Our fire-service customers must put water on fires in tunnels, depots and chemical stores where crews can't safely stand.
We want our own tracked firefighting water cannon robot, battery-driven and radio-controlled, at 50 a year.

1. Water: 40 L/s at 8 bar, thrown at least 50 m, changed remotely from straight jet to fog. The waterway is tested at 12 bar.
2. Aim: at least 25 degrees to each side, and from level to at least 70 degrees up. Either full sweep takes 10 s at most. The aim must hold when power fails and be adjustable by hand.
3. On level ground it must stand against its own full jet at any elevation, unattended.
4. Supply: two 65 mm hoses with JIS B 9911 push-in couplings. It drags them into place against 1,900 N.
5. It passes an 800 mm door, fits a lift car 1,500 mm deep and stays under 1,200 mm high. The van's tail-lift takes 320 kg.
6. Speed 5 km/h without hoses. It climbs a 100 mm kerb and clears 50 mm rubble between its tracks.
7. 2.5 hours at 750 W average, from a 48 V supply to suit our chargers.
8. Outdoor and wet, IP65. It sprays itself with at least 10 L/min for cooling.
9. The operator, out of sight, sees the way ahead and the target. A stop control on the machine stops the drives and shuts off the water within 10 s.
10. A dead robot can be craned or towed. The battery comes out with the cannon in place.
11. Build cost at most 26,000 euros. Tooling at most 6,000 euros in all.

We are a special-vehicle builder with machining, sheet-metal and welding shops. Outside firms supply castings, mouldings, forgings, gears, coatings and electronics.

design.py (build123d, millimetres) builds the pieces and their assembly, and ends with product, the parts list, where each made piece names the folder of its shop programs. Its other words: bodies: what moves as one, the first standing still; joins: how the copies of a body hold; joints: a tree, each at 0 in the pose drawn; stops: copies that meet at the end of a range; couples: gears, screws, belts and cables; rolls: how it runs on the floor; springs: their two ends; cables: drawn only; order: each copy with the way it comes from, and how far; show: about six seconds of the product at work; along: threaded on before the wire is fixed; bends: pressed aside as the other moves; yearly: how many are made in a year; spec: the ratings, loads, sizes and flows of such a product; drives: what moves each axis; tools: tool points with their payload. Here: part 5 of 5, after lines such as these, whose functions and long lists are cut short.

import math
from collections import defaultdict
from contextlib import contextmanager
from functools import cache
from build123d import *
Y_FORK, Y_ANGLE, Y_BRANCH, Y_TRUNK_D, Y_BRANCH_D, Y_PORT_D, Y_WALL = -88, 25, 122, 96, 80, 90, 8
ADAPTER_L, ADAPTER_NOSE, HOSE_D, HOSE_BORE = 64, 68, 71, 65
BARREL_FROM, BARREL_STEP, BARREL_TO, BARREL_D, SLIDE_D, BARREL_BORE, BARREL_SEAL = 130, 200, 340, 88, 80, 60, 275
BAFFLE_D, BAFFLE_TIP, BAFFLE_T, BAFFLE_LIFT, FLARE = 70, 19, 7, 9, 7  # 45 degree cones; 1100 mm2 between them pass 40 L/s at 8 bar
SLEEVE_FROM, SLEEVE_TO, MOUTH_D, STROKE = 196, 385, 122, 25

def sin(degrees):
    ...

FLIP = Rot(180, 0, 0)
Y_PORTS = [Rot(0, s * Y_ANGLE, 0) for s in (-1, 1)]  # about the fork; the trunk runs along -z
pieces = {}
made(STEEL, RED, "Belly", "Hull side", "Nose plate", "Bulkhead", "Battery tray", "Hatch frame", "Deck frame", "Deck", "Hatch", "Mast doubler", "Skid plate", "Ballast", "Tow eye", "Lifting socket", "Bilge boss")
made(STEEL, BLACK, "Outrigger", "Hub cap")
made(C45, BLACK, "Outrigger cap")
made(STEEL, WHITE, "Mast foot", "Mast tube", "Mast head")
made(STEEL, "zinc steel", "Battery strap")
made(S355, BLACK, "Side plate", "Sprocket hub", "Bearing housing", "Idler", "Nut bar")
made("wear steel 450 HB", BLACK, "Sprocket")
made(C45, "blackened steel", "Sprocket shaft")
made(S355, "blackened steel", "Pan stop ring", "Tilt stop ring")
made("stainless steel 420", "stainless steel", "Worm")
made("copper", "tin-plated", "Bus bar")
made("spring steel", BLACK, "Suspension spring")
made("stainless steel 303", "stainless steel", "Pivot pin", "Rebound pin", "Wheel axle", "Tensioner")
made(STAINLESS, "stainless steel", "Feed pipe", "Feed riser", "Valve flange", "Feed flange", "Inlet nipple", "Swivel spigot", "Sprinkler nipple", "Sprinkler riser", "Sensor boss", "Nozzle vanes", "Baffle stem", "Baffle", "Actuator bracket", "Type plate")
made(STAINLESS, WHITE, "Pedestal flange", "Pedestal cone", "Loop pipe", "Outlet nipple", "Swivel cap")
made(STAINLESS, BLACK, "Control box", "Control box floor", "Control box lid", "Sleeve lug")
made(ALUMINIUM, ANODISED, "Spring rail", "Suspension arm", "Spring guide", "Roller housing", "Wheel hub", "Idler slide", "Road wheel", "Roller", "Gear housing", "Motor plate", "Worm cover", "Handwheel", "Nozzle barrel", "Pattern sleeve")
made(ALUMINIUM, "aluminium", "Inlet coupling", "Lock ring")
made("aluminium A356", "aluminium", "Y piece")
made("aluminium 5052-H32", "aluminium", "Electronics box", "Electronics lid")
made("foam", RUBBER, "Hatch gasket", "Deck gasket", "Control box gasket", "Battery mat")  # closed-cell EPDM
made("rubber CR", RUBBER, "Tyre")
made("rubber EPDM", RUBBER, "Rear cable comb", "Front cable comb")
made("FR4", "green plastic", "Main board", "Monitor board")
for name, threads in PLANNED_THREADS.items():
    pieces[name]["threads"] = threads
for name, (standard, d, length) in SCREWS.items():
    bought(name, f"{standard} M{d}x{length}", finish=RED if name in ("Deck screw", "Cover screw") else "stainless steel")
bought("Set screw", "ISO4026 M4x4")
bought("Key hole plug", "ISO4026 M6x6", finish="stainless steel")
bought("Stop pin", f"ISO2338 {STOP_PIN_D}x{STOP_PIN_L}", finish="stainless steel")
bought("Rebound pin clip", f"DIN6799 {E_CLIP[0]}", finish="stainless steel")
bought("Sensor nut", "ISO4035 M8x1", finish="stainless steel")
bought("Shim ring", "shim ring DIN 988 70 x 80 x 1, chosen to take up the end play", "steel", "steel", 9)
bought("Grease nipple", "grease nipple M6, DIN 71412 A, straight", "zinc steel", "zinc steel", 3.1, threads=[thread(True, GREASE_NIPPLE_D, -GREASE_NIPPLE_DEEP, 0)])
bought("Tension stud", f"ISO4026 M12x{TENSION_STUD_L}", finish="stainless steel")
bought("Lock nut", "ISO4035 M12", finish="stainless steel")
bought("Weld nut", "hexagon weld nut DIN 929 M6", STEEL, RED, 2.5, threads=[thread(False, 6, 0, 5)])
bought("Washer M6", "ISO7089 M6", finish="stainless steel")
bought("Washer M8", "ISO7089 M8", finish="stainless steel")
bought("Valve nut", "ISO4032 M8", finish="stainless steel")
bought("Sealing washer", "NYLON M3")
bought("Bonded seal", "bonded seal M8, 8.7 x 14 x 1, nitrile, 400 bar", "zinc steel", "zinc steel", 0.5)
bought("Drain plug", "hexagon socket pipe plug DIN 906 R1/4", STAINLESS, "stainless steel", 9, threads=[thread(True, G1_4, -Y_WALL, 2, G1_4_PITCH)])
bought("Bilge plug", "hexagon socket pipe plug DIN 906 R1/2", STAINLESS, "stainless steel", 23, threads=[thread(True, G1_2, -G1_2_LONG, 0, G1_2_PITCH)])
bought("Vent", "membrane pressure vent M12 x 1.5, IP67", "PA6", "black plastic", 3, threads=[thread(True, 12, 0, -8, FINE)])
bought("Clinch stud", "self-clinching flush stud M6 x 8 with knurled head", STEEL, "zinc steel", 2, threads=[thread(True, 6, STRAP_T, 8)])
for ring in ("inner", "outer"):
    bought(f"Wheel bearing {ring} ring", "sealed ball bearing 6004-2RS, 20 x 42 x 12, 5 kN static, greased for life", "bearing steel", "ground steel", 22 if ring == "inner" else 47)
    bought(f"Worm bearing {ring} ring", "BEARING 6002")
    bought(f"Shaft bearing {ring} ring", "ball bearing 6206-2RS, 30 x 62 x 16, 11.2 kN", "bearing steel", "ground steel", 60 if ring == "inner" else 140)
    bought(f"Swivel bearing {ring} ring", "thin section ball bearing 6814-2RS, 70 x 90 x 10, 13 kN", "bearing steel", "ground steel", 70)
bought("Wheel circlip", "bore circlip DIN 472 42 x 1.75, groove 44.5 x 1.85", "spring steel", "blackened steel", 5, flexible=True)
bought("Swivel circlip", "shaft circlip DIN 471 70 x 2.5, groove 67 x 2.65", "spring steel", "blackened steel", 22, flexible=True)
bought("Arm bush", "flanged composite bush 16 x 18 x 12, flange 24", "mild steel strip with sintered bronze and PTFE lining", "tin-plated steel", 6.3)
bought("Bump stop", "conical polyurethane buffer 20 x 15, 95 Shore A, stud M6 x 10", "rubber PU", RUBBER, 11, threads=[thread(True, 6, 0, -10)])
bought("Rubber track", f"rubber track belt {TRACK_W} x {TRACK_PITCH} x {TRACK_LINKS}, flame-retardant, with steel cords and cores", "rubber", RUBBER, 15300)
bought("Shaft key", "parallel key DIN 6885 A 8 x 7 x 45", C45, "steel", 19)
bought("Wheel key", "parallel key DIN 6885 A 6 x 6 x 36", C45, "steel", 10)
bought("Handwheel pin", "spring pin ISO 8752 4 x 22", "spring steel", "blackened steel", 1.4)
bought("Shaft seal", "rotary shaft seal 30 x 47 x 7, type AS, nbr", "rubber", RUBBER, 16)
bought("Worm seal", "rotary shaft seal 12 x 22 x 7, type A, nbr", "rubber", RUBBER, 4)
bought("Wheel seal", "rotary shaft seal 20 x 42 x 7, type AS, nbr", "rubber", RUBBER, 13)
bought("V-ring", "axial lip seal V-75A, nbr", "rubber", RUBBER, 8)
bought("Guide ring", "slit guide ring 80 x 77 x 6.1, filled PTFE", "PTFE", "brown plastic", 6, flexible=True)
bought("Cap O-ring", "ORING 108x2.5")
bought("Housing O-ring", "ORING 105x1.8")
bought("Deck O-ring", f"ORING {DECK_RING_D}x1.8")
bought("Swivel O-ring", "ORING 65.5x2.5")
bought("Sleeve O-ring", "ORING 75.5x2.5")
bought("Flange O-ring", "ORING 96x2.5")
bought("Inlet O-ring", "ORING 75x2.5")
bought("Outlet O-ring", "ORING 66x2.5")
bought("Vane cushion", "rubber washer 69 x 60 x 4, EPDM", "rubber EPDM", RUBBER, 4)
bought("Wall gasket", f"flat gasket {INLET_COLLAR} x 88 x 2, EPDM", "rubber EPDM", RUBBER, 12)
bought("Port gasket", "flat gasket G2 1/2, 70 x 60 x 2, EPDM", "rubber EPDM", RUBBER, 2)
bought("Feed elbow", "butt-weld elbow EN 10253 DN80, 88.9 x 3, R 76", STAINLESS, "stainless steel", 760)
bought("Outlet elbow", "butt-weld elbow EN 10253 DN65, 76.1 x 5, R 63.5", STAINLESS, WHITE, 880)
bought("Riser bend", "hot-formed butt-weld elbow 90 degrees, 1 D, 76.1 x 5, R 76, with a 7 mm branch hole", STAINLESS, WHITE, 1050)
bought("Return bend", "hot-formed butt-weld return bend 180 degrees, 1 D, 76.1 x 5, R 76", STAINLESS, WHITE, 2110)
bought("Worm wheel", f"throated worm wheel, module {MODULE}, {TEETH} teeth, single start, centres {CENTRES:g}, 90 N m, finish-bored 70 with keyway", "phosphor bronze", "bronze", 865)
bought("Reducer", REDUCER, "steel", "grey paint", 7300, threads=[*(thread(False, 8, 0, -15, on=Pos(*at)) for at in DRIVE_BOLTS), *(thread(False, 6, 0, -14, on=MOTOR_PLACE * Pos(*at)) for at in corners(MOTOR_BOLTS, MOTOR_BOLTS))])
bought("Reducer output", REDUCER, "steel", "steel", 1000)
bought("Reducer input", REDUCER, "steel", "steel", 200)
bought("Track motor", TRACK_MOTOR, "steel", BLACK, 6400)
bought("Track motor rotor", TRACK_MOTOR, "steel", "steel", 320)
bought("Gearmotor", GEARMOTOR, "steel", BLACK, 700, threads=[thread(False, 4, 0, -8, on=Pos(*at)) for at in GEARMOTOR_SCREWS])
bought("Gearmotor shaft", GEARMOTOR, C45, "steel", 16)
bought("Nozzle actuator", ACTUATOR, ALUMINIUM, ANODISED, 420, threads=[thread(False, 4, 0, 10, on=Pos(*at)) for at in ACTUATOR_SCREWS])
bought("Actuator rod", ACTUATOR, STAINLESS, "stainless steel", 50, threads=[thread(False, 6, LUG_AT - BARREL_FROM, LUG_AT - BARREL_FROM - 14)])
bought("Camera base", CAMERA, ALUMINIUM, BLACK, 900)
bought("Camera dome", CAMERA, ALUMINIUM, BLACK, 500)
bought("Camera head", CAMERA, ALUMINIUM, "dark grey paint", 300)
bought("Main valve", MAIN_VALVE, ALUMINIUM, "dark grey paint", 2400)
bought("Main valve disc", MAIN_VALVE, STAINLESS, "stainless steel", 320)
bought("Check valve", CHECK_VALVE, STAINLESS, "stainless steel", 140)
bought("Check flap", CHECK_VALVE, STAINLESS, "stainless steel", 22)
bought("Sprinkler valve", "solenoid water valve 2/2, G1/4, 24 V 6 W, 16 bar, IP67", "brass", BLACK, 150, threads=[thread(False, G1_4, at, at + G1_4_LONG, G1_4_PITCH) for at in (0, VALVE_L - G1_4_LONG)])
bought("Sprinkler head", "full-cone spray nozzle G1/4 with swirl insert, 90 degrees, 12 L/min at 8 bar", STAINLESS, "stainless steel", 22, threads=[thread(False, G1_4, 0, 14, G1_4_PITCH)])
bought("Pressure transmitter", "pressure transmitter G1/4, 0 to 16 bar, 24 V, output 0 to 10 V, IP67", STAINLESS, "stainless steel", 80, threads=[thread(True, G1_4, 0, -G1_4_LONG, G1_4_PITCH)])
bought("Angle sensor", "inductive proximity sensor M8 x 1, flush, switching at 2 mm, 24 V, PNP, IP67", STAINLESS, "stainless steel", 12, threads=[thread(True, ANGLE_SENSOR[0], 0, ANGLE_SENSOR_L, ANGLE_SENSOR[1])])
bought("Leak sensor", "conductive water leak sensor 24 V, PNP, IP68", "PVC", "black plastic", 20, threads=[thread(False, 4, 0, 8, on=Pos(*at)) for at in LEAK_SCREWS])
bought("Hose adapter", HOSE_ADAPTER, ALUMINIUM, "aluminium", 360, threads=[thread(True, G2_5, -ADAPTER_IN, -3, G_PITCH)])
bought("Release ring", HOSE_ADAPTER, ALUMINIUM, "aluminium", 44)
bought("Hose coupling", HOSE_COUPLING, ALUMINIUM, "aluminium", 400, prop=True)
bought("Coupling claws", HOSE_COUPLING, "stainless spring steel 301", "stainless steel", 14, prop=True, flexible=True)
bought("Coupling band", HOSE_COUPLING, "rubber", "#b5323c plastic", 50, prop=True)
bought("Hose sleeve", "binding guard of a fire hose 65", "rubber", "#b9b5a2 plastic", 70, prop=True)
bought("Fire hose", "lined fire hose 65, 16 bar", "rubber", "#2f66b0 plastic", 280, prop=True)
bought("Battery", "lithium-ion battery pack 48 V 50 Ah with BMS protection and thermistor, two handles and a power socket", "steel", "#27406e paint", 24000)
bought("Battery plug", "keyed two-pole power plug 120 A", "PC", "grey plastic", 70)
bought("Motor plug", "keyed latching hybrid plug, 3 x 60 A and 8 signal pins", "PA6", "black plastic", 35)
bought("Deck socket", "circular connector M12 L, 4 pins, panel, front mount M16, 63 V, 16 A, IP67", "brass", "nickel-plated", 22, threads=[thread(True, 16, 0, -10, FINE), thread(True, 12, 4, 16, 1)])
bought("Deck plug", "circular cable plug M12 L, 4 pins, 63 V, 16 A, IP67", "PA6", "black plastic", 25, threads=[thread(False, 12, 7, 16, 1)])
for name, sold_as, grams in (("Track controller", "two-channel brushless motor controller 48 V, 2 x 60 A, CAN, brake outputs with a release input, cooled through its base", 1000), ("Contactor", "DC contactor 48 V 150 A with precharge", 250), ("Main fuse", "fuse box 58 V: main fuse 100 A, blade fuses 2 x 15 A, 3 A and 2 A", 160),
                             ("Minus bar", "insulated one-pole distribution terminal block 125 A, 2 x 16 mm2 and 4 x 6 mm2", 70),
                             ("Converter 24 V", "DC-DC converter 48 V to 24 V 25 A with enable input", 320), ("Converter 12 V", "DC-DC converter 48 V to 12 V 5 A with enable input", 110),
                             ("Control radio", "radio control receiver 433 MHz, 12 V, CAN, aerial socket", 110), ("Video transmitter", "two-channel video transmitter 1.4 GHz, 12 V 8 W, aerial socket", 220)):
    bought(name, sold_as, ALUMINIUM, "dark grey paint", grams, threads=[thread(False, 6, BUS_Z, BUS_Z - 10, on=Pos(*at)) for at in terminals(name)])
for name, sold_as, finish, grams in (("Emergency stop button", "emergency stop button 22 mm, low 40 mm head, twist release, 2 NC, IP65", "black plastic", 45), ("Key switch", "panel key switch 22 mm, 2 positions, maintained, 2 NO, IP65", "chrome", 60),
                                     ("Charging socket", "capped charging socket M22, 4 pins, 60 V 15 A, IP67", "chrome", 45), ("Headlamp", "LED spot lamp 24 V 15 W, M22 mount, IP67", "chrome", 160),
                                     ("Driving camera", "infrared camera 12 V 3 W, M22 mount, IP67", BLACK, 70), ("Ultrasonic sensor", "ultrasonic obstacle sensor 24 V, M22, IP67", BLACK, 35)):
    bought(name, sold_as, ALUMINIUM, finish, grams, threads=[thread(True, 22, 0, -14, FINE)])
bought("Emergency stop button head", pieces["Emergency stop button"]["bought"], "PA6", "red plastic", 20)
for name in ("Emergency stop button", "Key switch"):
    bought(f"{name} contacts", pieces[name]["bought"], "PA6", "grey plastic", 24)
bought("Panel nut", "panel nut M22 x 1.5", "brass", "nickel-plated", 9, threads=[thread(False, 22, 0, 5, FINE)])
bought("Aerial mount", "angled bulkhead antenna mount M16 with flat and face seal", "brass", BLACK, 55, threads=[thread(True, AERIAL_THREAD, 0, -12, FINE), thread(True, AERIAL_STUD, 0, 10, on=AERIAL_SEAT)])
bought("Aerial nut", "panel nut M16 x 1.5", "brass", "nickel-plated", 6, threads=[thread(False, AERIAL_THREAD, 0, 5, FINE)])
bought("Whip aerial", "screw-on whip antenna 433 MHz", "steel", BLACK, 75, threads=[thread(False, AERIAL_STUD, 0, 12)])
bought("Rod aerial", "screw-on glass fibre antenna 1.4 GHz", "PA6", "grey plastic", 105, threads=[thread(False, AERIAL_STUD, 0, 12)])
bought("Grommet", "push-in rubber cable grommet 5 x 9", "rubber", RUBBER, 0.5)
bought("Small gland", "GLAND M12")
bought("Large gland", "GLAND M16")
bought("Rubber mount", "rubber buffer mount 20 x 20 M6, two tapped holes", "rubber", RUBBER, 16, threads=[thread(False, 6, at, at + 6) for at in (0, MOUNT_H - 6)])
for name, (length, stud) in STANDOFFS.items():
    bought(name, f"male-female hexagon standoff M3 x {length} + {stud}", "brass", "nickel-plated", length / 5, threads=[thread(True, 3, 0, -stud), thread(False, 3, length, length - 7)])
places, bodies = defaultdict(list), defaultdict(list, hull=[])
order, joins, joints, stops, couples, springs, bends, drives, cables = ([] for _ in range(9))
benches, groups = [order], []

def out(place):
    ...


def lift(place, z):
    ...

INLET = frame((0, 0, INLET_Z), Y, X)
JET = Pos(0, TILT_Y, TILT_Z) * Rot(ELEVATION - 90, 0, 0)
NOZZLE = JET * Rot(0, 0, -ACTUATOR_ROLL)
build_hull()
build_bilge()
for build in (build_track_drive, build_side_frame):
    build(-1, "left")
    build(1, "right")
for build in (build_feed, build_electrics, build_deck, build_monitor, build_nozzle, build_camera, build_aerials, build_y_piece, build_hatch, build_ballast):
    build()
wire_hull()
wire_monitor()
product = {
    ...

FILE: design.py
    "pieces": pieces,
    "bodies": bodies,
    "joins": joins,
    "joints": joints,
    "stops": stops,
    "couples": couples,
    "springs": springs,
    "bends": bends,
    "drives": drives,
    "tools": [{"on": "Pattern sleeve-1", "at": lift(NOZZLE, SLEEVE_TO).position, "payload_kg": 1.5}],  # the robot carries no load: this is the water in the nozzle
    "rolls": {"along": [0, 1, 0], "wheels": [["left sprocket", "Sprocket-1"], ["right sprocket", "Sprocket-2"]]},  # they drive the tracks, which run on the floor
    # 48 V, 74 A rated and held to 100 A by the track controller: battery > plug, which is the isolator > 100 A fuse > bus bar > contactor > bus bar
    #   > track controller > minus bar > plug (16 mm2 silicone leads). The fuse box has a fuse for each thin lead, and each has its return to the
    #   minus bar: charging socket 15 A (5 mm leads), 24 V converter 15 A, 12 V converter 3 A, contactor coil 2 A.
    # The key's first pole and the stop button lie in series with that coil (5 mm leads): either cuts the track drives, whose brakes close, and the
    #   24 V converter, so the main valve shuts. The key's second pole enables the 12 V converter: after a stop radio and cameras stay on.
    # Track motors, 37 A rated and 56 A peak each: 3 x 6 mm2, Hall sensors, thermistor and brake share a 16 mm hybrid cable, plugged to the controller.
    #   For towing, an outside 24 V on the charging socket's other two pins opens both brakes through the controller's release input (4 mm lead).
    # 24 V, 25 A, enough to clear every fuse behind it: converter > main board (15 A plug and fuse, 10.2 A at most; CAN master). Each branch has a
    #   resetting fuse and a 4 mm lead: lamps 2 x 0.6 A and main valve 0.6 A (1.1 A each); ultrasonic, pressure and leak sensors (0.12 A each).
    #   10 A fuse > 7 mm trunk, 4 x 1.5 mm2 with CAN, plugged at the deck > monitor board (8.1 A at most). Two bridges, limited to 3.5 A, drive the
    #   pan and tilt motors (2.8 A, encoders in the same 5 mm cables), and one, limited to 0.8 A, the nozzle actuator (0.5 A). Resetting fuses feed the
    #   sprinkler valve's switched output (0.25 A, fuse 0.5 A), the encoders and the two angle sensors (4 mm leads), on which pan and tilt find home.
    # 12 V, 5 A: converter > video transmitter (feeds and steers the dome camera, feeds the driving camera; rod aerial) > control radio (CAN; whip aerial).
    "cables": cables,
    "order": groups + order,
    "show": [
        {"move": {"roll": 400}, "seconds": 1.5},
        {"move": {"pan": 30, "tilt": 35, "camera pan": 40, "camera tilt": 25}, "seconds": 1.5},
        {"move": {"pan": -30, "tilt": 60, "camera pan": -40, "pattern": -STROKE}, "seconds": 2},
        {"move": {"pan": 0, "tilt": 0, "camera pan": 0, "camera tilt": 0, "pattern": 0}, "seconds": 1.5},
    ],
    "spec": {
        "size": [700, None, 1030],
        "grams": 301000,
        "volts": 48, "watts": 750, "run_hours": 2.5, "ip": 65, "use": "vehicle, outdoor, wet",
        "loads": [
            # Recoil. About the sprockets the weight holds 1195 N m with the ballast; 8 bar give 765 N m at 14 degrees, 820 N m at 10 and 945 N m level.
            # From pressure, tilt, slope and the tracks' pull, the main board throttles the main valve to 80% of what the weight holds: on level ground the full 8 bar at any elevation.
            # The valve is shut until the tilt has found home, and shuts when the nose lifts, the hull takes water, or the bus or the 24 V fail.
            {"on": "Nozzle barrel-1", "newtons": 1600, "way": -out(JET), "at": lift(JET, BARREL_TO).position},
            {"on": "Y piece-1", "newtons": 1900, "way": [0, -1, 0]},  # hose drag
            {"in": "Feed pipe-1", "bar": 12},
        ],
        "flows": [{"of": "water", "bar": 8, "in": (lift(INLET * FLIP, -Y_FORK) * lift(port, Y_BRANCH + ADAPTER_L - 5)).position, "out": lift(JET, SLEEVE_TO - 19).position,
                   "open": {"main valve": 0}, "shut": {"main valve": 90}, "bore": round(BAFFLE_LIFT * sin(45))} for port in Y_PORTS],  # the width of the ring gap round the baffle, not a round bore
    },
}
